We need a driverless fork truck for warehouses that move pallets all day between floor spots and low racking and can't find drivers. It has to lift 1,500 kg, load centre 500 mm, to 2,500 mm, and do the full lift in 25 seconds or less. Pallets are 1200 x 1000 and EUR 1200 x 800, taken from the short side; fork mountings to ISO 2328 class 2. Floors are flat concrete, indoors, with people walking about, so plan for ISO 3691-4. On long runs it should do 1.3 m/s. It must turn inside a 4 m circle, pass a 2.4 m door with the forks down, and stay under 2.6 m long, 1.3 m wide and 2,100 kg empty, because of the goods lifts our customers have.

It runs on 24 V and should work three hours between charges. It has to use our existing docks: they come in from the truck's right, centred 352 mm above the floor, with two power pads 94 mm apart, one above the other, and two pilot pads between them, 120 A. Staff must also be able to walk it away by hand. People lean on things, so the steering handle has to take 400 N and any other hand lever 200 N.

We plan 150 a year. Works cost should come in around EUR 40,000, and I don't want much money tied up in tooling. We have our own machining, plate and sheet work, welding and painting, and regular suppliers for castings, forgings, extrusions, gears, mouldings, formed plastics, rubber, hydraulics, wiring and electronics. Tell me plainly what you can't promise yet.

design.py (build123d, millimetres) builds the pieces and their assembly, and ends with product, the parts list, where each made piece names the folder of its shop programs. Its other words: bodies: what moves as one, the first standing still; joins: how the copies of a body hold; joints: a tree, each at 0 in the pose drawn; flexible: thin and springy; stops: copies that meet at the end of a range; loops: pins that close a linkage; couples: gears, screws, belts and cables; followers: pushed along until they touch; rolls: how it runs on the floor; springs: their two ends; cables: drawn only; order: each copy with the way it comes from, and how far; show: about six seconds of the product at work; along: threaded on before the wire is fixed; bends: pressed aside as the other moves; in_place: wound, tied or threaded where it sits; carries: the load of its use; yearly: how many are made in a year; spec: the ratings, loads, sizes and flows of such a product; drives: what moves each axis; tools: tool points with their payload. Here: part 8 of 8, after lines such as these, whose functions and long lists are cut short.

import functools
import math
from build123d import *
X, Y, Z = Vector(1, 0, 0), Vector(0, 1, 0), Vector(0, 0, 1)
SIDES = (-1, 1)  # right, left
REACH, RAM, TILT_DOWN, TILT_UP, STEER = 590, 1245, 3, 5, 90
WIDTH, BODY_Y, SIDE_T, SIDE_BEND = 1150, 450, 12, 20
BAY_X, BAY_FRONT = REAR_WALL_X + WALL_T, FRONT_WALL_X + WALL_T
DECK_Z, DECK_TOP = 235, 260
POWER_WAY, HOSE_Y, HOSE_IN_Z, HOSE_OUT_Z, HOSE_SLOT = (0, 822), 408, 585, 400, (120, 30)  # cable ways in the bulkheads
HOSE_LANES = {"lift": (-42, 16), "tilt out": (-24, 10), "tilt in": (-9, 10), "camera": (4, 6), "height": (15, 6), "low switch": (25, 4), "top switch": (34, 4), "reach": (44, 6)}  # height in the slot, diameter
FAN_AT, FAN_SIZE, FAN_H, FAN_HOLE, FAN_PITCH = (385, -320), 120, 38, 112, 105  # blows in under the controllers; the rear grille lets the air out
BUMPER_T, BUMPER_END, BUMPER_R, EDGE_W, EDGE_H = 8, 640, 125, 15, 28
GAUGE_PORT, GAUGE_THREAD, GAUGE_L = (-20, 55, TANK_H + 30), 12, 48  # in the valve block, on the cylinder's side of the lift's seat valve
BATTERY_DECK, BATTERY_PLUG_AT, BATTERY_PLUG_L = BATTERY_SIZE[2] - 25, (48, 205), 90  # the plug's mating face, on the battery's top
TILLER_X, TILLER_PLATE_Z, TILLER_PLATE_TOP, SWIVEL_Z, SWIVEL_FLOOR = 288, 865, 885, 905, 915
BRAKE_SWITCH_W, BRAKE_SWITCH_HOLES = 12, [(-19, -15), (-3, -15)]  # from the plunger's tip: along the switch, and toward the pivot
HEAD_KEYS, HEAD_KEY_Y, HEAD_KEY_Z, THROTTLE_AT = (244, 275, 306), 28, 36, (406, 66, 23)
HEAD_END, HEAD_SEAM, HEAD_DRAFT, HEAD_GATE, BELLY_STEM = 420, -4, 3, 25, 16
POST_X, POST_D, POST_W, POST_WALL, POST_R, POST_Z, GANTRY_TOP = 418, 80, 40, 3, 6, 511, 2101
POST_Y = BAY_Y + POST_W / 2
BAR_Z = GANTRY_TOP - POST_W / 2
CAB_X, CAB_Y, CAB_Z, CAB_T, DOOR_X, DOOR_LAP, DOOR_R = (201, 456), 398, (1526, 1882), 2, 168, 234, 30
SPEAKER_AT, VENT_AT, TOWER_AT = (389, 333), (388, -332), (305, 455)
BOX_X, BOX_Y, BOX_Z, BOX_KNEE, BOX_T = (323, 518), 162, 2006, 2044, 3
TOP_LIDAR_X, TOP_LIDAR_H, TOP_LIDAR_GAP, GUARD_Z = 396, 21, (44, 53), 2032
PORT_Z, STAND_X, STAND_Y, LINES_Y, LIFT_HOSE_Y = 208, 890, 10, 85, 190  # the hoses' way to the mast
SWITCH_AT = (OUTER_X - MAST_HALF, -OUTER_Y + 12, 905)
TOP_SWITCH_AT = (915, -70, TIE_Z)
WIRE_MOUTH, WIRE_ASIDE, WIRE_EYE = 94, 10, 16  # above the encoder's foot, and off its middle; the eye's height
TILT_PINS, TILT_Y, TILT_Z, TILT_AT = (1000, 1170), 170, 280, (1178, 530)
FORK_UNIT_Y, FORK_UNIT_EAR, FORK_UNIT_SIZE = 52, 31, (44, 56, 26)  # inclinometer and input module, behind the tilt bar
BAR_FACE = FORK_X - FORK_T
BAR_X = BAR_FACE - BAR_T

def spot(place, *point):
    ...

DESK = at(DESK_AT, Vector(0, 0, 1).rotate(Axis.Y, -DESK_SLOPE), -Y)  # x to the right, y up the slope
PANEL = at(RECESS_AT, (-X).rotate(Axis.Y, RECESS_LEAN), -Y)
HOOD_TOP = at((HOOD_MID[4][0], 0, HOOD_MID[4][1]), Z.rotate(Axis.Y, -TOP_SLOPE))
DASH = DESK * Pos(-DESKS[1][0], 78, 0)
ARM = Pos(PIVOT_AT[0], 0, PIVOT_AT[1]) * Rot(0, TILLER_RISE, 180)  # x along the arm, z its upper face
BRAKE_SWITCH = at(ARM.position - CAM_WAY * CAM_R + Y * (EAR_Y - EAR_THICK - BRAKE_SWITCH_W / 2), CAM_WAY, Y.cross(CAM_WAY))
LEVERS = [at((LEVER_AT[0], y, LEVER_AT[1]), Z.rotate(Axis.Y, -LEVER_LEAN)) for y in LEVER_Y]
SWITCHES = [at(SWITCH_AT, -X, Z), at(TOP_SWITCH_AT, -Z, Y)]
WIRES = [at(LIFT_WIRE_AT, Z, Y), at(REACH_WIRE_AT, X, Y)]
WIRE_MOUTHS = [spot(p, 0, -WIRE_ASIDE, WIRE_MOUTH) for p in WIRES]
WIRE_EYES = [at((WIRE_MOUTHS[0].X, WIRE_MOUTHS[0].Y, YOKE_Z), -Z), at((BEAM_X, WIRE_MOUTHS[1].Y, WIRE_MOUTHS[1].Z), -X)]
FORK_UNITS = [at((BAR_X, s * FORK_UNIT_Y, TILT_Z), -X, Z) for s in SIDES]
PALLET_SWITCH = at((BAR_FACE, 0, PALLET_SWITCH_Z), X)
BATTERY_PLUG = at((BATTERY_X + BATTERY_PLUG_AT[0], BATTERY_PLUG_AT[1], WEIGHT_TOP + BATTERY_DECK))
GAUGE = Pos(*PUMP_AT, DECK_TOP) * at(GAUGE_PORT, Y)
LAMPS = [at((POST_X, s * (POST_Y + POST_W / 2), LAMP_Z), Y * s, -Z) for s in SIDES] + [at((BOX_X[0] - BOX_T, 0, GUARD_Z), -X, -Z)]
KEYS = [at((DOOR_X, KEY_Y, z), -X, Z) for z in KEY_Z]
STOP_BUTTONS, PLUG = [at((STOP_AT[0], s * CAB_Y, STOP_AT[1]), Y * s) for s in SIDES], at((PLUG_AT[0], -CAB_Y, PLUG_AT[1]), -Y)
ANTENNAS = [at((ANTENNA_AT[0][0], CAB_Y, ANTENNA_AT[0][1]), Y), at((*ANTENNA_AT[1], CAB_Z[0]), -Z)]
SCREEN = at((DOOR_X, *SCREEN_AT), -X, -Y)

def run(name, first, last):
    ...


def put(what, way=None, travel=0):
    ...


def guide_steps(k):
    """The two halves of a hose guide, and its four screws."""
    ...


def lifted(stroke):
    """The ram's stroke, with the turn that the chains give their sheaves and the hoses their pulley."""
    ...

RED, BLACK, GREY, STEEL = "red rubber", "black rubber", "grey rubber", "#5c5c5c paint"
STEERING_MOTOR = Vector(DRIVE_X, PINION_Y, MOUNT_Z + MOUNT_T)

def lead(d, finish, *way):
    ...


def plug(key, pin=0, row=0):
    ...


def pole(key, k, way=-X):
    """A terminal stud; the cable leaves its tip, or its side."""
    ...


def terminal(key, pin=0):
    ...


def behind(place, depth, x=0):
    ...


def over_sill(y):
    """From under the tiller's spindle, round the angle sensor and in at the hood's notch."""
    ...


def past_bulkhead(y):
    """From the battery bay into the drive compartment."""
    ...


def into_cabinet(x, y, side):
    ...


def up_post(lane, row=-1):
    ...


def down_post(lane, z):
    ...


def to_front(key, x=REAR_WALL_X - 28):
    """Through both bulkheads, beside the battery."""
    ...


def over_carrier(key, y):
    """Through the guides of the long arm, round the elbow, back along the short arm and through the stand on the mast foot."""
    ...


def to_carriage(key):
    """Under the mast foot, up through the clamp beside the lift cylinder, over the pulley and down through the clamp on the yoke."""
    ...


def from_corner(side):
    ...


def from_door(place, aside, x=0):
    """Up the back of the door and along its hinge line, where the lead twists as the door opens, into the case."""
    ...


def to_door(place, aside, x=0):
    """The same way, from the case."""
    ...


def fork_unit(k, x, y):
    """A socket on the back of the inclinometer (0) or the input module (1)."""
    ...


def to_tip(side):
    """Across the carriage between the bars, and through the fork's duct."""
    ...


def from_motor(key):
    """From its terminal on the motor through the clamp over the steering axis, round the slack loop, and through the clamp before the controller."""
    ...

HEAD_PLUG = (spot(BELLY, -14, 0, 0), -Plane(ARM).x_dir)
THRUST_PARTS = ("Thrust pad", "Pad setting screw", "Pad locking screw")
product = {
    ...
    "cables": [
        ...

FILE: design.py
        lead(6, GREY, (spot(BATTERY_PLUG, 0, -BATTERY_PLUG_L, 16), -Y), (540, -25, 795), *past_bulkhead(-25), (365, -75, 660), plug("steering", 1)),
        lead(4, GREY, plug("traction", 4), (375, -130, 485), (370, -70, 475), plug("charge", 1)),
        lead(4, BLACK, plug("pump", 1), (370, -280, 360), (300, -280, 295), ((FAN_AT[0] - FAN_SIZE / 2, FAN_AT[1] + 40, DECK_TOP + 20), -X)),
        # Key-switched logic supply.
        lead(4, RED, plug("fuse", -2, 1), (405, -35, 605), (375, -135, 570), plug("traction", 0, -1)),
        lead(4, RED, plug("fuse", -2, -1), (405, -50, 570), (375, -170, 485), plug("pump", -1)),
        lead(4, RED, plug("fuse", 2), (400, 75, 690), (395, 15, 680), plug("steering", 2)),
        # Safety module: torque off, the drives' bus, second encoder channels.
        lead(5, GREY, plug("safe", -2, 1), (400, -180, 520), (390, -195, 515), (370, -225, 505), plug("traction", 0, 1)),
        lead(5, GREY, plug("safe", -2, -1), (400, -175, 470), (370, -200, 440), plug("pump", 0)),
        lead(5, GREY, plug("safe", -1, 1), (395, -95, 630), (355, -70, 640), plug("steering", 3)),
        lead(5, GREY, plug("safe", -1, -1), (315, -100, 570), plug("steering", -3)),
        lead(6, GREY, *from_motor("safe encoder"), (405, -335, 675), (295, -335, 600), (385, -255, 655), plug("safe", 0, 1)),
        lead(5, GREY, plug("safe", 0, -1), (335, -90, 570), (305, -135, 620), (STEERING_MOTOR + (15, 0, 250), Z)),
        lead(5, GREY, plug("safe", 2.5), (400, 115, 605), (310, 255, 610), (310, 410, 585), (spot(GAUGE, 0, 0, GAUGE_L), Y)),
        # Manual controls.
        lead(4, GREY, "tiller", HEAD_PLUG, spot(ARM, 300, 0, 0), spot(ARM, 60, 0, 0), spot(ARM, 25, 0, -11), spot(ARM, -20, 0, -11), "swivel", (346, 0, 946), (346, 0, 926), (TILLER_X - 2, 0, 926), (TILLER_X - 2, 0, 870), "frame", (TILLER_X - 2, 0, 830), *over_sill(-42), (375, -160, 675), plug("traction", -1)),
        *[lead(2, GREY, "tiller", behind(ARM * Pos(u, s * HEAD_KEY_Y, HEAD_KEY_Z), 12), spot(ARM, u + 14, s * 30, 6), spot(ARM, 335, s * 29, 5), spot(ARM, 337, s * 12, 4), spot(ARM, 380, s * 4, 0), HEAD_PLUG) for u in HEAD_KEYS for s in SIDES],
        *[lead(2, GREY, "tiller", spot(ARM, THROTTLE_AT[0], s * (THROTTLE_AT[1] - 22), THROTTLE_AT[2]), spot(ARM, THROTTLE_AT[0], s * 30, THROTTLE_AT[2]), spot(ARM, 380, s * 14, 12), spot(ARM, 380, s * 3, HEAD_SEAM), HEAD_PLUG) for s in SIDES],
        lead(3, GREY, "swivel", (spot(BRAKE_SWITCH, -10, -BRAKE_SWITCH_W / 2, -9), -Y), (316, 0, 921), (TILLER_X + 2.5, 0, 921), (TILLER_X + 2.5, 0, 870), "frame", (TILLER_X + 2.5, 0, 830), *over_sill(42), (395, 10, 775), plug("safe", 1, 1)),
        lead(4, GREY, ((TILLER_X, -29, TILLER_PLATE_Z - 9), -Y), (TILLER_X, -57, TILLER_PLATE_Z - 8), over_sill(-57)[-1], (395, -75, 740), plug("steering", 0)),
        lead(4, GREY, (LEVERS[0].position - Z * 30, -Z), (380, -390, 720), plug("pump", -3)),
        lead(4, GREY, (LEVERS[1].position - Z * 30, -Z), (380, -270, 655), plug("pump", -2)),
        lead(5, GREY, behind(DASH * Pos(0, -10, 0), 0), (420, 290, 830), (400, 190, 725), plug("fuse", -1)),
        # Mast and carriage.
        lead(6, GREY, plug("pump", 3), (370, 0, 540), (385, 65, 600), (430, 290, 820), *to_front("reach")[:-1], (BAY_FRONT + 32, HOSE_Y, HOSE_OUT_Z + HOSE_LANES["reach"][0]), (BAY_FRONT + 5, 320, 500), (BAY_FRONT + 5, -120, 500), (BAY_FRONT + 5, -120, 270), (spot(WIRES[1], 36, 0, 42), Y)),
        lead(6, GREY, plug("pump", 2), (370, 35, 585), (450, 305, 610), *to_front("height"), *over_carrier("height", 120), (spot(WIRES[0], 36, 0, 42), Y)),
        lead(4, GREY, plug("safe", 2, -1), (410, 180, 615), (455, 330, 615), *to_front("low switch"), *over_carrier("low switch", STAND_Y + 30), (935, STAND_Y + 30, 425), (935, SWITCH_AT[1], 425), (1006, SWITCH_AT[1], 480), (spot(SWITCHES[0], -38, 0, 9), -Z)),
        lead(4, GREY, plug("safe", 1, -1), (405, 10, 730), (455, 175, 755), (455, 345, 665), *to_front("top switch"), *over_carrier("top switch", STAND_Y + 30), (945, STAND_Y + 30, 434), (945, -378, 434), (1011, -378, 480), (1011, -378, 1721), (950, -335, 1721), (TOP_SWITCH_AT[0], -260, 1721), (spot(SWITCHES[1], -38, 0, 9), -Y)),
        lead(6, GREY, plug("switch", 2.5), (380, 300, 1620), *up_post(3)[::-1], (430, 435, 655), (430, 425, 625), *to_front("camera"), *to_carriage("camera"), (1157, 78, 440), "fork frame", fork_unit(1, 14, -20)),
        lead(6, GREY, "fork frame", fork_unit(1, 0, 20), (BAR_X - 46, 0, TILT_Z), (BAR_FACE, 0, TILT_Z)),
        lead(4, GREY, "fork frame", fork_unit(1, -14, 20), (1170, 10, 265), fork_unit(0, -14, 0)),
        lead(4, GREY, "fork frame", (spot(FORK_UNITS[1], -FORK_UNIT_SIZE[0] / 2, 20, 13), -Z), (BAR_X - 13, 30, 205), (BAR_FACE + 12, 0, 205), (spot(PALLET_SWITCH, 0, 25, 12), Z)),
        *[lead(4, GREY, "fork frame", fork_unit(1, 14, -10 * s), *to_tip(s)) for s in SIDES],
        lead(1, "steel", "reach base", WIRE_MOUTHS[0], "carriage", spot(WIRE_EYES[0], 0, 0, WIRE_EYE)),
        lead(1, "steel", WIRE_MOUTHS[1], "reach base", spot(WIRE_EYES[1], 0, 0, WIRE_EYE)),
        # Up the left post: control supply, CAN and safety bus, both contactors' coils and mirror contacts, corner lidars, touch strip.
        lead(7, BLACK, plug("fuse", 1), (320, 110, 665), (420, 210, 630), (445, 265, 625), *up_post(0), (275, 255, 1610), *to_door(KEYS[3], 90, -4)),
        lead(6, GREY, plug("traction", -2), (360, -90, 600), (400, 305, 815), *up_post(1), (335, -120, 1705), plug("computer", 3)),
        lead(5, GREY, plug("main", -1), (345, 140, 600), (445, 280, 685), *up_post(2), (385, 245, 1540), (400, 185, 1555), terminal("coil A")),
        lead(5, GREY, plug("second", -1), (365, 170, 540), (455, 195, 675), (445, 340, 715), *up_post(1, 1), (385, 225, 1555), terminal("coil B")),
        lead(5, GREY, plug("main", 1), (360, 135, 660), (435, 210, 710), *up_post(3, 1), (365, 325, 1615), terminal("mirror")),
        lead(4, GREY, plug("main", 0), (335, 100, 365), plug("second", 0)),
        lead(6, GREY, plug("safe", 2, 1), (395, 95, 610), (445, 305, 665), *up_post(-3, 1), (330, 40, 1570), plug("safety", 0, -1)),
        lead(6, GREY, *from_corner(-1), (145, 165, 400), (245, 305, 590), *up_post(-1), (285, -135, 1540), plug("safety", -3, -1)),
        lead(6, GREY, *from_corner(1), (265, 395, 510), *up_post(-2), (300, -10, 1545), plug("safety", -2, -1)),
        lead(5, GREY, ((EDGE_W, 230, 70), X), (125, 230, 70), (125, 230, 150), (143, 280, 200), (143, 280, DECK_TOP + 45), (280, 375, 580), *up_post(-3), (390, 280, 1550), (320, -190, 1545), plug("safety", -1, -1)),
        # Through the crossbar: navigation lidar and warning lamps.
        lead(6, GREY, ((POST_X, 0, GANTRY_TOP + BOX_T), -Z), *down_post(2, BAR_Z + 3), (375, 275, 1615), plug("switch", 1.5)),
        lead(4, GREY, behind(LAMPS[0], 12), (POST_X, 6 - POST_Y, BAR_Z + 8), (POST_X - 15, -60, BAR_Z + 8), *down_post(-2, BAR_Z + 8), (350, 215, 1630), terminal("lamps", -1)),
        lead(4, GREY, behind(LAMPS[1], 12), *into_cabinet(POST_X, POST_Y - 6, 1), (410, 325, 1535), terminal("lamps", 1)),
        lead(4, GREY, behind(LAMPS[2], 12), (POST_X, 40, GUARD_Z), (POST_X, 40, BAR_Z - 2), *down_post(-1, BAR_Z - 2), (405, 200, 1620), terminal("lamps")),
        # Inside the cabinet.
        lead(7, BLACK, *from_door(KEYS[3], -90, 4), (290, 165, 1620), plug("converter", 1)),
        lead(6, BLACK, plug("converter", -1), (360, 220, 1670), terminal("supply")),
        lead(4, BLACK, terminal("units", -1), (340, 45, 1585), plug("safety", 3, -1)),
        lead(4, BLACK, terminal("units", 1), (355, 0, 1650), plug("computer", 4)),
        lead(5, BLACK, terminal("network"), (370, 55, 1730), plug("switch", -2.5, -1)),
        lead(4, GREY, plug("safety", 2, -1), (325, -140, 1565), terminal("stop A")),
        lead(4, GREY, plug("safety", 1, -1), (320, -185, 1580), terminal("stop B")),
        lead(4, GREY, plug("safety", 3, 1), (325, -135, 1590), terminal("check")),
        lead(6, GREY, plug("safety", 2, 1), (315, 30, 1725), plug("switch", -2, 1)),
        lead(5, GREY, behind(STOP_BUTTONS[0], 38), (320, -285, 1610), plug("safety", -3, 1)),
        lead(5, GREY, behind(STOP_BUTTONS[1], 38), (300, -95, 1590), plug("safety", -1, 1)),
        lead(4, GREY, *from_door(KEYS[0], 0), (320, -155, 1615), plug("safety", 1, 1)),
        lead(4, GREY, *from_door(KEYS[1], 25), (270, -20, 1670), plug("safety", 0, 1)),
        lead(4, GREY, *from_door(KEYS[2], -40), (250, 0, 1740), plug("computer", 2)),
        lead(6, GREY, plug("computer", 1), (340, -90, 1750), plug("switch", -1.5, -1)),
        lead(6, GREY, *from_door(SCREEN, 0), (250, 50, 1650), plug("switch", 0.5)),
        lead(6, GREY, behind(PLUG, 38), (330, -115, 1670), plug("switch", -0.5)),
        lead(4, GREY, ((*TOWER_AT, CAB_Z[1] - 16), -Z), (*TOWER_AT, 1825), (TOWER_AT[0], CAB_Y - 30, 1825), plug("computer", 5)),
        lead(4, GREY, ((*SPEAKER_AT, CAB_Z[1]), -Z), (345, -75, 1770), plug("computer", 0)),
        lead(5, BLACK, behind(ANTENNAS[0], 12), (310, 320, 1585), (370, 180, 1720), pole("switch", 1)),  # coaxial
        lead(5, BLACK, behind(ANTENNAS[1], 12), (300, 60, 1570), (370, 35, 1700), pole("switch", 0)),
    ],
    "order": [
        {"group": "chassis", "steps": [
            put(["Right side plate-1"]),
            put(["Rear bulkhead-1"], Y, 50),
            put(["Drive deck-1"], Z, 700),
            put(["Reach lug-1"], -Z, 200),
            put(["Reach lug-2"], -Z, 200),
            put(["Front bulkhead-1"], Y, 50),
            put(["Carrier lug-1"], X, 30),
            put(["Left side plate-1"], Y, 300),
            put(["Skirt plate-1"], -X, 50),
            put(["Lid ledge-1", "Lid ledge-2"], Z, 150),
            put(["Reach rail-1", "Reach rail-2"], X, 300),
            put(["Leg floor-1", "Leg floor-2"], -Z, 50),
            put(["Leg strip-1", "Leg strip-2"], Z, 50),
            put(["Axle plate-1"], -Y, 50),
            put(["Axle plate-2"], Y, 50),
            put(["Stub axle-1"], -Y, 50),
            put(["Stub axle-2"], Y, 50),
            put(["Right leg cover-1"], Z, 200),
            put(["Left leg cover-1"], Z, 200),
            put(["Leg end-1", "Leg end-2"], -X, 100),
            put(["Right leg nose-1", "Left leg nose-1"], X, 150),
            {"group": "gantry", "steps": [
                put(["Crossbar-1"]),
                put(["Post-1"], -Z, 60),
                put(["Cabinet rail-1"], -X, 100),
                put(["Post-2"], Y, 60),
                put(["Cabinet bracket-1", "Cabinet bracket-2"], -X, 100),
                put(["Sensor tray-1"], -Z, 110),
                {"group": "rear apron", "steps": [
                    put(["Sensor apron-1"]),
                    put(["Sensor lid nut-1", "Sensor lid nut-2"], -Z, 10),
                ]}, put(["@rear apron"], -X, 60),
                {"group": "front apron", "steps": [
                    put(["Sensor apron-2"]),
                    put(["Sensor lid nut-3", "Sensor lid nut-4"], -Z, 10),
                ]}, put(["@front apron"], X, 60),
            ]}, put(["@gantry"], Z, 500),
        ]}, put(["@chassis"]),
        put(run("Deck grommet", 1, 3), Z, 35),
        put(["Power grommet-1"], -X, 35),
        put(["Charge grommet-1"], -Y, 20),
        put(["Skirt plug-1"], -X, 20),
        put(["Post grommet-1"], -Y, 15),
        put(["Counterweight-1"], -Z, 340),
        put(run("Counterweight bolt", 1, 4), X, 60),
        put(["Trim screw-1"], -Y, 35),
        put(["Trim screw-2"], Y, 35),
        {"group": "right load wheel", "steps": [
            put(["Wheel hub-1"]),
            put(["Tyre-1"], -Y, 80),
            put(["Wheel bearing outer ring-1", "Wheel bearing inner ring-1"], -Y, 80),
            put(["Bearing spacer-1"], -Y, 60),
            put(["Wheel bearing outer ring-2", "Wheel bearing inner ring-2"], -Y, 60),
        ]}, put(["@right load wheel"], -Y, 100),
        put(["Axle washer-1"], -Y, 40),
        put(["Axle nut-1"], -Y, 40),
        put(["Hub cap-1"], -Y, 40),
        put(run("Hub cap screw", 1, 3), -Y, 30),
        {"group": "left load wheel", "steps": [
            put(["Wheel hub-2"]),
            put(["Tyre-2"], Y, 80),
            put(["Wheel bearing outer ring-3", "Wheel bearing inner ring-3"], Y, 80),
            put(["Bearing spacer-2"], Y, 60),
            put(["Wheel bearing outer ring-4", "Wheel bearing inner ring-4"], Y, 60),
        ]}, put(["@left load wheel"], Y, 100),
        put(["Axle washer-2"], Y, 40),
        put(["Axle nut-2"], Y, 40),
        put(["Hub cap-2"], Y, 40),
        put(run("Hub cap screw", 4, 6), Y, 30),
        *guide_steps(0),
        *guide_steps(2),
        put(["Draw-wire encoder-2"], X, 30),
        put(["Encoder screw-3", "Encoder screw-4"], X, 15),
        {"group": "mast", "steps": [
            {"group": "outer mast", "steps": [
                {"group": "right outer rail", "steps": [
                    put(["Outer web-1"]),
                    put(["Mast flange-1"], X, 30),
                    put(["Switch flange-1"], -X, 30),
                ]}, put(["@right outer rail"]),
                put(["Reach cheek-1"], -Y, 30),
                put(["Mast foot-1"], -X, 200),
                put(["Reach beam-1"], -X, 30),
                put(["Clevis lug-1"], -Z, 70),
                put(["Clevis lug-2"], -Z, 70),
                put(["Hose stand-1"], Z, 30),
                {"group": "left outer rail", "steps": [
                    put(["Outer web-2"]),
                    put(["Mast flange-2"], X, 30),
                    put(["Mast flange-3"], -X, 30),
                ]}, put(["@left outer rail"], X, 200),
                put(["Reach cheek-2"], Y, 30),
                put(["Right mast ear-1"], -Y, 200),
                put(["Outer tie-1"], Z, 300),
                put(["Left mast ear-1"], Y, 200),
                put(["Reach stud-1", "Reach stud-2"], -Y, 20),
                put(["Reach stud-3", "Reach stud-4"], Y, 20),
            ]}, put(["@outer mast"]),
            put(run("Foot grommet", 1, 3), -Z, 40),
            put(["Reach roller-1", "Reach roller-2"], -Y, 35),
            put(["Reach roller-3", "Reach roller-4"], Y, 35),
            put(["Pad shim-1", "Pad shim-2"], -Y, 20),
            put(["Pad shim-3", "Pad shim-4"], Y, 20),
            put(["Side pad-1", "Side pad-2"], -Y, 20),
            put(["Side pad-3", "Side pad-4"], Y, 20),
            put(run("Side pad screw", 1, 4), -Y, 30),
            put(run("Side pad screw", 5, 8), Y, 30),
            put(["Lift barrel-1", "Lift ram-1"], Z, 50),
            put(run("Barrel screw", 1, 4), Z, 35),
            put(["Clamp post-1"], Z, 60),
            put(["Clamp post screw-1", "Clamp post screw-2"], Z, 30),
            *guide_steps(1),
            put(["Draw-wire encoder-1"], Z, 150),
            put(["Encoder screw-1", "Encoder screw-2"], Z, 150),
            put(["Wire eye-2"], -X, 15),
            {"group": "right rear anchor", "steps": [
                put(["Chain anchor-1"]),
                put(["Anchor nut-9"], -Z, 180),
            ]}, put(["@right rear anchor"], Z, 175),
            {"group": "left rear anchor", "steps": [
                put(["Chain anchor-2"]),
                put(["Anchor nut-10"], -Z, 180),
            ]}, put(["@left rear anchor"], Z, 175),
            put(["Anchor sleeve-1", "Anchor sleeve-2"], -Z, 130),
            put(["Anchor nut-1", "Anchor nut-2"], -Z, 70),
            put(["Anchor nut-5", "Anchor nut-6"], -Z, 55),
            {"group": "inner mast", "steps": [
                {"group": "inner frame", "steps": [
                    {"group": "right inner rail", "steps": [
                        put(["Inner web-1"]),
                        put(["Mast flange-4"], X, 30),
                        put(["Right tie flange-1"], -X, 30),
                    ]}, put(["@right inner rail"]),
                    put(["Crosshead-1"], Z, 50),
                    {"group": "left inner rail", "steps": [
                        put(["Inner web-2"]),
                        put(["Mast flange-5"], X, 30),
                        put(["Left tie flange-1"], -X, 30),
                    ]}, put(["@left inner rail"], X, 200),
                    put(["Sheave lug-1", "Sheave lug-2", "Pulley lug-1"], -X, 160),
                    put(["Sheave stud-1"], Y, 20),
                    put(["Sheave stud-2"], -Y, 20),
                    put(["Mast stud-1"], -Y, 20),
                    put(["Mast stud-2"], Y, 20),
                ]}, put(["@inner frame"]),
                put(["Thrust pad-1"], -Y, 15),
                put(["Thrust pad-2"], Y, 15),
                *[put([f"{name}-{k}"], way, 55) for name in THRUST_PARTS[1:] for k, way in ((1, Y), (2, -Y))],
                {"group": "carriage", "steps": [
                    put(["Carriage plate-1"]),
                    put(["Chain yoke-1"], Y, 30),
                    put(["Tilt shelf-1"], Y, 30),
                    put(run("Clevis lug", 3, 6), Z, 70),
                    put(["Carriage plate-2"], Y, 30),
                    put(["Mast stud-3", "Mast stud-4"], -Y, 20),
                    put(["Mast stud-5", "Mast stud-6"], Y, 20),
                    put(["Mast roller-3", "Mast roller-4"], -Y, 30),
                    put(["Mast roller-5", "Mast roller-6"], Y, 30),
                    put(["Wire eye-1"], -Z, 15),
                    put(["Thrust pad-3", "Thrust pad-4"], -Y, 15),
                    put(["Thrust pad-5", "Thrust pad-6"], Y, 15),
                    *[put(run(name, first, first + 1), way, 65) for name in THRUST_PARTS[1:] for first, way in ((3, Y), (5, -Y))],
                ]}, put(["@carriage"], -Z, 720),
                put(["Inner tie-1"], -X, 30),
                put(run("Inner tie screw", 1, 4), -X, 40),
                put(["Mast roller-1"], -Y, 30),
                put(["Mast roller-2"], Y, 30),
                {"group": "right sheave", "steps": [
                    put(["Sheave-1"]),
                    put(["Sheave bearing outer ring-1", "Sheave bearing inner ring-1"], Y, 40),
                    put(["Sheave circlip-1"], Y, 15),
                ]}, put(["@right sheave"], Y, 50),
                {"group": "left sheave", "steps": [
                    put(["Sheave-2"]),
                    put(["Sheave bearing outer ring-2", "Sheave bearing inner ring-2"], -Y, 40),
                    put(["Sheave circlip-2"], -Y, 15),
                ]}, put(["@left sheave"], -Y, 50),
                put(["Stud circlip-1"], Y, 12),
                put(["Stud circlip-2"], -Y, 12),
            ]}, put(["@inner mast"], Z, 2000),
            {"group": "right top roller", "steps": [
                put(["Top stud-1"]),
                put(["Thrust pad-7"], Y, 15),
                put(["Mast roller-7"], Y, 30),
            ]}, put(["@right top roller"], Z, 100),
            {"group": "left top roller", "steps": [
                put(["Top stud-2"]),
                put(["Thrust pad-8"], -Y, 15),
                put(["Mast roller-8"], -Y, 30),
            ]}, put(["@left top roller"], Z, 100),
            put(["Stud shim-1", "Stud shim-2"], Z, 70),
            put(["Top stud screw-1"], -Y, 60),
            put(["Top stud screw-2"], Y, 60),
            put(run("Ram screw", 1, 4), -Z, 35),
            put(["Barrel stay-1"], -Z, 80),
            put(["Stay screw-1", "Stay screw-2"], -Z, 20),
            put(["U-bolt-1"], X, 100),
            put(["U-bolt nut-1", "U-bolt nut-2"], -X, 20),
            put(["Hose pulley-1"], X, 100),
            put(["Pulley screw-1"], -Y, 60),
            *[{"put": [f"Line keeper-{k}"], "path": [-60 * Y, 220 * s * X]} for k, s in enumerate(SIDES, 1)],
            put(["Clamp nut plate-1"], Y, 70),
            put(["Line clamp-4"], -X, 20),
            put(["Line clamp-3"], -X, 20),
            put(["Line clamp screw-3", "Line clamp screw-4"], -X, 35),
            put(["Line clamp-1"], X, 60),
            put(["Line clamp-2"], X, 60),
            put(["Line clamp screw-1", "Line clamp screw-2"], X, 35),
            {"group": "right front anchor", "steps": [
                put(["Chain anchor-3"]),
                put(["Anchor nut-11"], -Z, 180),
            ]}, put(["@right front anchor"], Z, 175),
            {"group": "left front anchor", "steps": [
                put(["Chain anchor-4"]),
                put(["Anchor nut-12"], -Z, 180),
            ]}, put(["@left front anchor"], Z, 175),
            {"put": ["Anchor nut-3", "Anchor nut-4"], "path": [-130 * Z, 200 * X]},
            {"put": ["Anchor nut-7", "Anchor nut-8"], "path": [-115 * Z, 200 * X]},
            {"put": run("Chain end", 1, 4), "in_place": "threaded"},
            put(["Switch guard-1"], -Y, 20),
            put(["Guard screw-1", "Guard screw-2"], -Y, 20),
            put(["Limit switch-1", "Mast switch lever-1"], -X, 30),
            put(["Limit switch-2", "Height switch lever-1"], -Z, 30),
            put(["Limit switch screw-1", "Limit switch screw-2"], -X, 30),
            put(["Limit switch screw-3", "Limit switch screw-4"], -Z, 30),
            put(["Tilt barrel-1", "Tilt rod-1"], X, 250),
            put(["Tilt barrel-2", "Tilt rod-2"], X, 250),
            put(["Clevis pin-3"], Y, 50),
            put(["Clevis pin-4"], -Y, 50),
            {"put": ["Pin circlip-3"], "path": [-8 * Y, -60 * X]},
            {"put": ["Pin circlip-4"], "path": [8 * Y, -60 * X]},
            {"group": "fork frame", "steps": [
                put(["Upper fork bar-1"]),
                put(["Tilt upright-1", "Tilt upright-2"], -X, 40),
                put(["Lower fork bar-1"], X, 30),
                put(["Tilt bar-1"], X, 30),
                put(run("Clevis lug", 7, 10), -X, 30),
                put(["Tilt bush-1"], -Y, 25),
                put(["Tilt bush-2"], Y, 25),
                put(["Pallet camera-1"], X, 20),
                put(["Camera screw-1", "Camera screw-2"], X, 20),
                put(["Pallet switch-1", "Pallet flap-1"], X, 20),
                put(["Pallet switch screw-1", "Pallet switch screw-2"], X, 20),
                put(["Inclinometer-1", "Fork input module-1"], -X, 20),
                put(run("Fork unit screw", 1, 4), -X, 20),
            ]}, put(["@fork frame"], X, 120),
            put(["Tilt shaft-1"], -Y, 560),
            put(["Shaft circlip-1"], -Y, 10),
            put(["Shaft circlip-2"], Y, 10),
            {"put": ["Clevis pin-5"], "path": [50 * Y, 70 * Z, 200 * X]},
            {"put": ["Clevis pin-6"], "path": [-50 * Y, 70 * Z, 200 * X]},
            {"put": ["Pin circlip-5"], "path": [-8 * Y, 70 * Z, 200 * X]},
            {"put": ["Pin circlip-6"], "path": [8 * Y, 70 * Z, 200 * X]},
            {"group": "right fork", "steps": [
                put(["Fork-1", "Fork strip-1"]),
                put(["Tip sensor-1"], -Z, 20),
            ]}, put(["@right fork"], -Y, 140),
            {"group": "left fork", "steps": [
                put(["Fork-2", "Fork strip-2"]),
                put(["Tip sensor-2"], -Z, 20),
            ]}, put(["@left fork"], Y, 140),
            put(["Fork lock screw-1", "Fork lock screw-2"], -Z, 20),
            {"group": "end frame", "steps": [
                put(["Top bar-1"]),
                put(["Right end post-1"], -Y, 30),
                put(["Left end post-1"], Y, 30),
                put(["Stop lug-1", "Stop lug-2"], Z, 30),
            ]}, put(["@end frame"], Z, 300),
            put(["End post screw-1", "End post screw-2"], -Y, 50),
            put(["End post screw-3", "End post screw-4"], Y, 50),
            {"group": "backrest", "steps": [
                put(["Backrest hoop-1"]),
                put(["Backrest rail-1"], X, 50),
                put(run("Backrest bar", 1, 6), X, 50),
                put(["Backrest bracket-1", "Backrest bracket-2"], X, 70),
            ]}, put(["@backrest"], X, 100),
            put(["Backrest washer-1", "Backrest washer-2"], -Y, 10),
            put(["Backrest washer-3", "Backrest washer-4"], Y, 10),
            put(["Backrest bolt-1", "Backrest bolt-2"], -Y, 40),
            put(["Backrest bolt-3", "Backrest bolt-4"], Y, 40),
        ]}, put(["@mast"], X, 1100),
        put(["Rail end plate-1", "Rail end plate-2"], X, 30),
        put(run("Rail end screw", 1, 4), X, 25),
        put(["Reach barrel-1", "Reach rod-1"], -Z, 100),
        put(["Clevis pin-1", "Clevis pin-2"], -Y, 50),
        put(["Pin circlip-1", "Pin circlip-2"], Y, 10),
        put(["Carrier washer-1", "Carrier washer-5"], Z, 20),
        {"group": "hose carrier", "steps": [
            put(["Short carrier arm-1"]),
            put(["Carrier bush-3"], Z, 25),
            put(["Carrier washer-3"], Z, 10),
            put(["Long carrier arm-1"], Z, 30),
            put(["Carrier bush-1", "Carrier bush-2"], Z, 25),
            put(["Carrier washer-4"], Z, 10),
            put(["Carrier screw-2"], Z, 45),
            put(run("Guide post", 1, 3), Z, 30),
            put(run("Guide post screw", 1, 6), Z, 25),
            *guide_steps(3), *guide_steps(4), *guide_steps(5),
        ]}, put(["@hose carrier"], Z, 650),
        put(["Carrier washer-2", "Carrier washer-6"], Z, 10),
        put(["Carrier screw-1", "Carrier screw-3"], Z, 45),
        put(["Slewing outer ring-1", "Slewing inner ring-1"], Z, 700),
        {"put": run("Slewing screw", 1, 8), "path": [120 * Z, -450 * X]},
        {"group": "drive unit", "steps": [
            put(["Drive gearbox-1", "Drive hub-1", "Traction motor-1", "Traction brake-1", "Traction encoder-1"]),
            put(["Drive wheel-1"], -Y, 60),
            put(run("Wheel bolt", 1, 5), -Y, 60),
        ]}, put(["@drive unit"], -Z, 700),
        put(["Ring gear-1"], Z, 400),
        {"put": run("Ring gear screw", 1, 8), "path": [480 * Z, -450 * X]},
        put(["Mount post-1", "Mount post-2"], Z, 50),
        {"group": "steering gear", "steps": [
            put(["Steering motor-1", "Steering shaft-1"]),
            put(["Steering mount-1"], -Z, 60),
            put(run("Steering motor screw", 1, 4), -Z, 25),
            put(["Steering pinion-1"], -Z, 30),
            put(["Pinion washer-1"], -Z, 10),
            put(["Pinion screw-1"], -Z, 20),
        ]}, put(["@steering gear"], Z, 400),
        put(["Mount washer-1", "Mount washer-2"], Z, 10),
        put(["Mount screw-1", "Mount screw-2"], Z, 120),
        put(["Fan-1"], Z, 50),
        put(run("Fan screw", 1, 4), Z, 50),
        put(["Castor housing-1", "Castor fork-1", "Castor wheel-1"], -Z, 200),
        put(["Castor housing-2", "Castor fork-2", "Castor wheel-2"], -Z, 200),
        put(run("Castor screw", 1, 8), -Z, 35),
        {"group": "controllers", "steps": [
            put(["Controller plate-1"]),
            put(["Traction controller-1", "Pump controller-1", "Steering controller-1", "Main contactor-1", "Main contactor-2", "Charge contactor-1", "Main fuse-1", "Steering fuse-1", "Safety module-1"], -X, 30),
            put(run("Controller screw", 1, 18), -X, 20),
        ]}, put(["@controllers"], Z, 600),
        put(run("Controller plate screw", 1, 4), -X, 30),
        put(["Lead bracket-1"], -X, 30),
        put(["Lead bracket screw-1", "Lead bracket screw-2"], -X, 15),
        put(["Lead clamp spacer-3", "Lead clamp spacer-4"], -Z, 15),
        put(["Lead clamp-3"], -Z, 15),
        put(["Lead clamp-4"], -Z, 15),
        put(["Lead clamp screw-3", "Lead clamp screw-4"], -Z, 70),
        put(["Lead clamp spacer-1", "Lead clamp spacer-2"], Z, 15),
        put(["Lead clamp-1"], Z, 15),

        put(["Lead clamp-2"], Z, 15),
        put(["Lead clamp screw-1", "Lead clamp screw-2"], Z, 70),
        {"group": "power unit", "steps": [
            put(["Hydraulic unit-1"]),
            put(["Lift pressure sensor-1"], Y, 20),
        ]}, {"put": ["@power unit"], "path": [45 * Z, -450 * X]},
        {"put": run("Pump screw", 1, 4), "path": [70 * Z, -450 * X]},
        put(["Lever sensor-1", "Lever hub-1"], -X, 100),
        put(["Lever sensor-2", "Lever hub-2"], -X, 100),
        put(run("Lever sensor screw", 1, 4), -X, 25),
        {"group": "right hood bracket", "steps": [
            put(["Hood bracket-1"]),
            put(["Hood nut-1"], -Plane(HOOD_TOP).z_dir, 10),
        ]}, put(["@right hood bracket"], -X, 50),
        {"group": "left hood bracket", "steps": [
            put(["Hood bracket-2"]),
            put(["Hood nut-2"], -Plane(HOOD_TOP).z_dir, 10),
        ]}, put(["@left hood bracket"], -X, 50),
        put(["Hood bracket screw-1", "Hood bracket screw-2"], -X, 20),
        put(["Battery-1"], Z, 650),
        put(run("Battery screw", 1, 4), Z, 25),
        put(["Battery plug-1"], -Y, 45),
        {"group": "bumper", "steps": [
            put(["Bumper plate-1"]),
            put(["Edge rail-1"], -Z, 30),
            put(["Touch strip-1"], -Z, 40),
        ]}, put(["@bumper"], -Z, 100),
        put([*run("Bumper screw", 1, 4), *run("Skirt screw", 1, 4)], -Z, 25),
        put(["Lidar bracket-1"], -X - Y, 60),
        put(["Lidar bracket-2"], Y - X, 60),
        put(["Lidar bracket screw-1", "Lidar bracket screw-2"], -X - Y, 20),
        put(["Lidar bracket screw-3", "Lidar bracket screw-4"], Y - X, 20),
        put(["Lidar grommet-1"], -X - Y, 20),
        put(["Lidar grommet-2"], Y - X, 20),
        put(["Corner lidar-1", "Corner lidar optic-1"], -X - Y, 80),
        put(["Corner lidar-2", "Corner lidar optic-2"], Y - X, 80),
        put(["Lidar hood-1", "Lidar hood-2"], Z, 50),
        put(run("Lidar screw", 1, 4), Z, 15),
        {"group": "charging block", "steps": [
            put(["Charge insulator-1"]),
            put(["Charge contact-1", "Charge contact-2", "Pilot contact-1", "Pilot contact-2"], -Y, 10),
            put([*run("Contact screw", 1, 4), "Pilot screw-1", "Pilot screw-2", "Contact terminal screw-1", "Contact terminal screw-2", "Pilot terminal screw-1", "Pilot terminal screw-2"], -Y, 50),
            put(["Contact sleeve-1", "Contact sleeve-2"], Y, 40),
            put(["Straight cable lug-1", "Angled cable lug-1"], Y, 25),
            put(["Contact spring washer-1", "Contact spring washer-2"], Y, 25),
            put(["Contact terminal nut-1", "Contact terminal nut-2", "Pilot terminal nut-1", "Pilot terminal nut-2"], Y, 25),
            put(["Pilot terminal nut-3", "Pilot terminal nut-4"], Y, 15),
            put(["Charge housing-1"], Y, 30),
            put(["Charge block spacer-1", "Charge block spacer-2"], Y, 90),
        ]}, put(["@charging block"], -Y, 50),
        put(["Charge block washer-1", "Charge block washer-2"], -Y, 20),
        put(["Charge block screw-1", "Charge block screw-2"], -Y, 120),
        {"group": "tiller bearing", "steps": [
            put(["Tiller plate-1"]),
            put(["Spindle bush-1"], Z, 25),
            put(["Tiller spindle-1"], Z, 35),
            put(["Spindle circlip-1"], -Z, 10),
            put(["Stop peg-1"], Z, 35),
            put(["Tiller angle sensor-1", "Angle sensor rotor-1"], -Z, 20),
            put(["Angle sensor screw-1", "Angle sensor screw-2"], -Z, 15),
        ]}, put(["@tiller bearing"], -X, 200),
        put(["Tiller plate screw-1", "Tiller plate screw-2"], X, 110),
        {"group": "swivel", "steps": [
            put(["Swivel base-1"]),
            put(["Swivel rim-1"], Z, 30),
            put(["Strut lug-1", "Strut lug-2"], Z, 40),
            put(["Swivel ear-1", "Switch ear-1"], Z, 120),
            put(["Brake switch-1", "Brake switch plunger-1"], Z, 130),
            put(["Brake switch screw-1", "Brake switch screw-2"], Y, 40),
        ]}, put(["@swivel"], Z, 50),
        put(["Swivel screw-1", "Swivel screw-2"], Z, 130),
        {"group": "tiller", "steps": [
            put(["Tiller arm-1"]),
            put(["Strut lug-3", "Strut lug-4"], -Plane(ARM).z_dir, 20),
            put(["Tiller cam-1"], -Plane(ARM).x_dir, 25),
            put(["Gas spring tube-1", "Gas spring rod-1"], -Plane(ARM).z_dir, 40),
            put(["Strut pin-2"], Y, 35),
            put(["Nut bar-1"], Plane(ARM).x_dir, 180),
            put(["Lower head shell-1"], -Plane(ARM).z_dir, 70),
            put(["Head screw-1", "Head screw-2"], -Plane(ARM).z_dir, 35),
            put(["Belly stem-1", "Belly switch-1"], Plane(ARM).z_dir, 60),
            {"group": "upper shell", "steps": [
                put(["Upper head shell-1"]),
                put(run("Head key", 1, 6), Plane(ARM).z_dir, 25),
                put(run("Key nut", 1, 6), -Plane(ARM).z_dir, 15),
                put(["Throttle body-1", "Throttle butterfly-1"], Y, 15),
                put(["Throttle body-2", "Throttle butterfly-2"], -Y, 15),
            ]}, put(["@upper shell"], Plane(ARM).z_dir, 70),
            put(run("Shell screw", 1, 6), -Plane(ARM).z_dir, 100),
        ]}, put(["@tiller"], Z, 150),
        put(["Strut pin-1"], Y, 90),
        put(["Arm stop pin-1", "Arm stop pin-3"], -Y, 50),
        put(["Arm stop pin-2", "Arm stop pin-4"], Y, 50),
        put(["Tiller pin-1"], Y, 115),
        put(["Pivot cap-1"], -Y, 10),
        put(["Pivot cap-2"], Y, 10),
        put(["Pivot screw-1"], -Y, 15),
        put(["Pivot screw-2"], Y, 15),
        {"group": "hood", "steps": [
            put(["Hood-1"]),
            put(run("Hatch nut", 1, 4), -Plane(PANEL).z_dir, 15),
            put(["Dash panel-1"], Plane(DESK).z_dir, 30),
            put(["Dash screw-1", "Dash screw-2"], -Plane(DESK).z_dir, 15),
            put(["Hood foot-1", "Hood foot-2"], X, 40),
        ]}, {"put": ["@hood"], "path": [14 * Z, -450 * X]},
        put(["Hood screw-1", "Hood screw-2"], Plane(HOOD_TOP).z_dir, 15),
        {"group": "hatch", "steps": [
            put(["Rear panel-1"]),
            put(["Rear shield-1"], Plane(PANEL).z_dir, 30),
        ]}, put(["@hatch"], Plane(PANEL).z_dir, 50),
        put(run("Hatch screw", 1, 4), Plane(PANEL).z_dir, 15),
        {"group": "right pod half", "steps": [
            put(["Right tiller pod-1"]),
            put(["Pod side-1"], -Y, 10),
            put(["Pod spacer-1"], -Z, 70),
            put(["Pod screw-3"], -Y, 15),
        ]}, {"put": ["@right pod half"], "path": [-32 * Y, -26 * X - 28 * Y, -360 * X]},
        {"group": "left pod half", "steps": [
            put(["Left tiller pod-1"]),
            put(["Pod side-2"], Y, 10),
        ]}, {"put": ["@left pod half"], "path": [32 * Y, -26 * X + 28 * Y, -360 * X]},
        put(["Pod screw-1"], -Y, 15),
        put(["Pod screw-2", "Pod screw-4"], Y, 15),
        put(["Lever rod-1", "Lever rod-2"], Plane(LEVERS[0]).z_dir, 100),
        put(["Lever knob-1", "Lever knob-2"], Plane(LEVERS[0]).z_dir, 25),
        {"put": ["Battery lid-1"], "path": [120 * Z, 40 * X]},
        {"group": "cabinet", "steps": [
            {"group": "cabinet case", "steps": [
                put(["Cabinet shell-1"]),
                {"group": "plate with nuts", "steps": [
                    put(["Mounting plate-1"]),
                    put(run("Unit nut", 1, 8), X, 10),
                ]}, put(["@plate with nuts"], -X, 260),
                put(["Right cabinet end-1"], -Y, 20),
                put(["Left cabinet end-1"], Y, 20),
            ]}, put(["@cabinet case"]),
            put(["Door nut-1", "Door nut-2"], Y, 10),
            put(["Door nut-3", "Door nut-4"], -Y, 10),
            put(["Tower grommet-1"], Y, 10),
            put(["Louvre plate-1"], -Y, 10),
            put(run("Louvre screw", 1, 4), -Y, 12),
            put(run("Louvre nut", 1, 4), Y, 10),
            {"group": "tower bracket", "steps": [
                put(["Tower bracket-1"]),
                put(["Tower nut-1", "Tower nut-2"], Y, 10),
            ]}, put(["@tower bracket"], Y, 20),
            put(["Tower screw-1", "Tower screw-2"], -Y, 15),
            put(["Signal tower-1", "Signal tower lens-1"], Z, 25),
            put(["Panel nut-8"], -Z, 40),
            put(["Stop button-2"], Y, 45),
            put(["Stop button-1", "Service plug-1"], -Y, 45),
            put(["Panel nut-6"], -Y, 40),
            put(["Panel nut-5", "Panel nut-7"], Y, 40),
            put(["Door seal-1"], -Y, 10),
            put(["Door seal-2"], Y, 10),
            put(["Loudspeaker-1"], Z, 15),
            put(["Loudspeaker screw-1", "Loudspeaker screw-2"], -Z, 15),
            put(["Antenna-1"], Y, 15),
            put(["Antenna-2"], -Z, 15),
            put(["Antenna nut-1"], -Y, 15),
            put(["Antenna nut-2"], Z, 15),
            put(["Navigation computer-1", "Safety controller-1", "Network switch-1", "Converter-1", *run("Standoff", 1, 5)], -X, 250),
            put(["Interface board-1"], -X, 230),
            put([*run("Cabinet unit screw", 1, 8), *run("Board screw", 1, 5)], -X, 20),
        ]}, put(["@cabinet"], -X, 300),
        put(["Cabinet grommet-1"], Z, 12),
        put(["Cabinet shim-1", "Cabinet shim-2"], X, 70),
        put(["Cabinet screw-1", "Cabinet screw-2"], Y, 15),
        put(["Cabinet screw-3", "Cabinet screw-4"], -Y, 15),
        {"group": "door", "steps": [
            put(["Cabinet door-1"]),
            put(["Door lap-1", "Door lap-2"], X, 10),
            put(["Hinge cap-1"], Z, 10),
            put(["Door cap-1"], -Z, 10),
            put(["Touch screen-1", "Screen glass-1"], -X, 50),
            put(run("Screen screw", 1, 4), X, 15),
            put(["Mode selector-1", "Reset button-1", "USB socket-1", "Key switch-1"], -X, 45),
            put(run("Panel nut", 1, 4), X, 40),
            put(["Door hinge leaf-1", "Case hinge leaf-1"], -Z, 20),
            put(["Door hinge leaf-2", "Case hinge leaf-2"], -Z, 20),
            put(run("Hinge screw", 7, 12), Z, 10),
        ]}, put(["@door"], -X, 100),
        put(run("Hinge screw", 1, 6), Z, 10),
        put(["Door screw-1", "Door screw-2"], -Y, 15),
        put(["Door screw-3", "Door screw-4"], Y, 15),
        put(["Lamp guard-1"], -X, 20),
        put(["Warning lamp-1", "Warning lamp lens-1"], -Y, 20),
        put(["Warning lamp-2", "Warning lamp lens-2"], Y, 20),
        put(["Warning lamp-3", "Warning lamp lens-3"], -X, 90),
        {"put": ["Lamp nut-1"], "path": [15 * Y, 80 * Z]},
        {"put": ["Lamp nut-2"], "path": [-15 * Y, 80 * Z]},
        {"put": ["Lamp nut-3"], "path": [35 * X, 100 * Z]},
        {"group": "sensor lid", "steps": [
            put(["Sensor lid-1"]),
            put(["Navigation lidar-1"], Z, 15),
            put(["Navigation lidar screw-1", "Navigation lidar screw-2"], -Z, 15),
        ]}, put(["@sensor lid"], Z, 30),
        put(run("Sensor lid screw", 1, 4), Z, 15),
    ],
    "show": [
        {"move": {"steer": 45, "tiller pitch": 30}, "seconds": 0.6},
        {"move": {"steer": 0, "traction": 200}, "seconds": 0.9},
        {"move": lifted(900), "seconds": 1.4},
        {"move": {"reach": REACH}, "seconds": 1},
        {"move": {**lifted(RAM), "tilt": TILT_UP}, "seconds": 0.8},
        {"move": {"reach": 0}, "seconds": 1},
        {"move": {**lifted(120), "traction": 0}, "seconds": 1.4},
    ],
    "spec": {"size": [2335, WIDTH, 2125], "grams": 1850000, "volts": 24,
             "loads": [{"joint": "tiller pitch", "newtons": 400}, {"joint": "right lever", "newtons": 200}]},
}
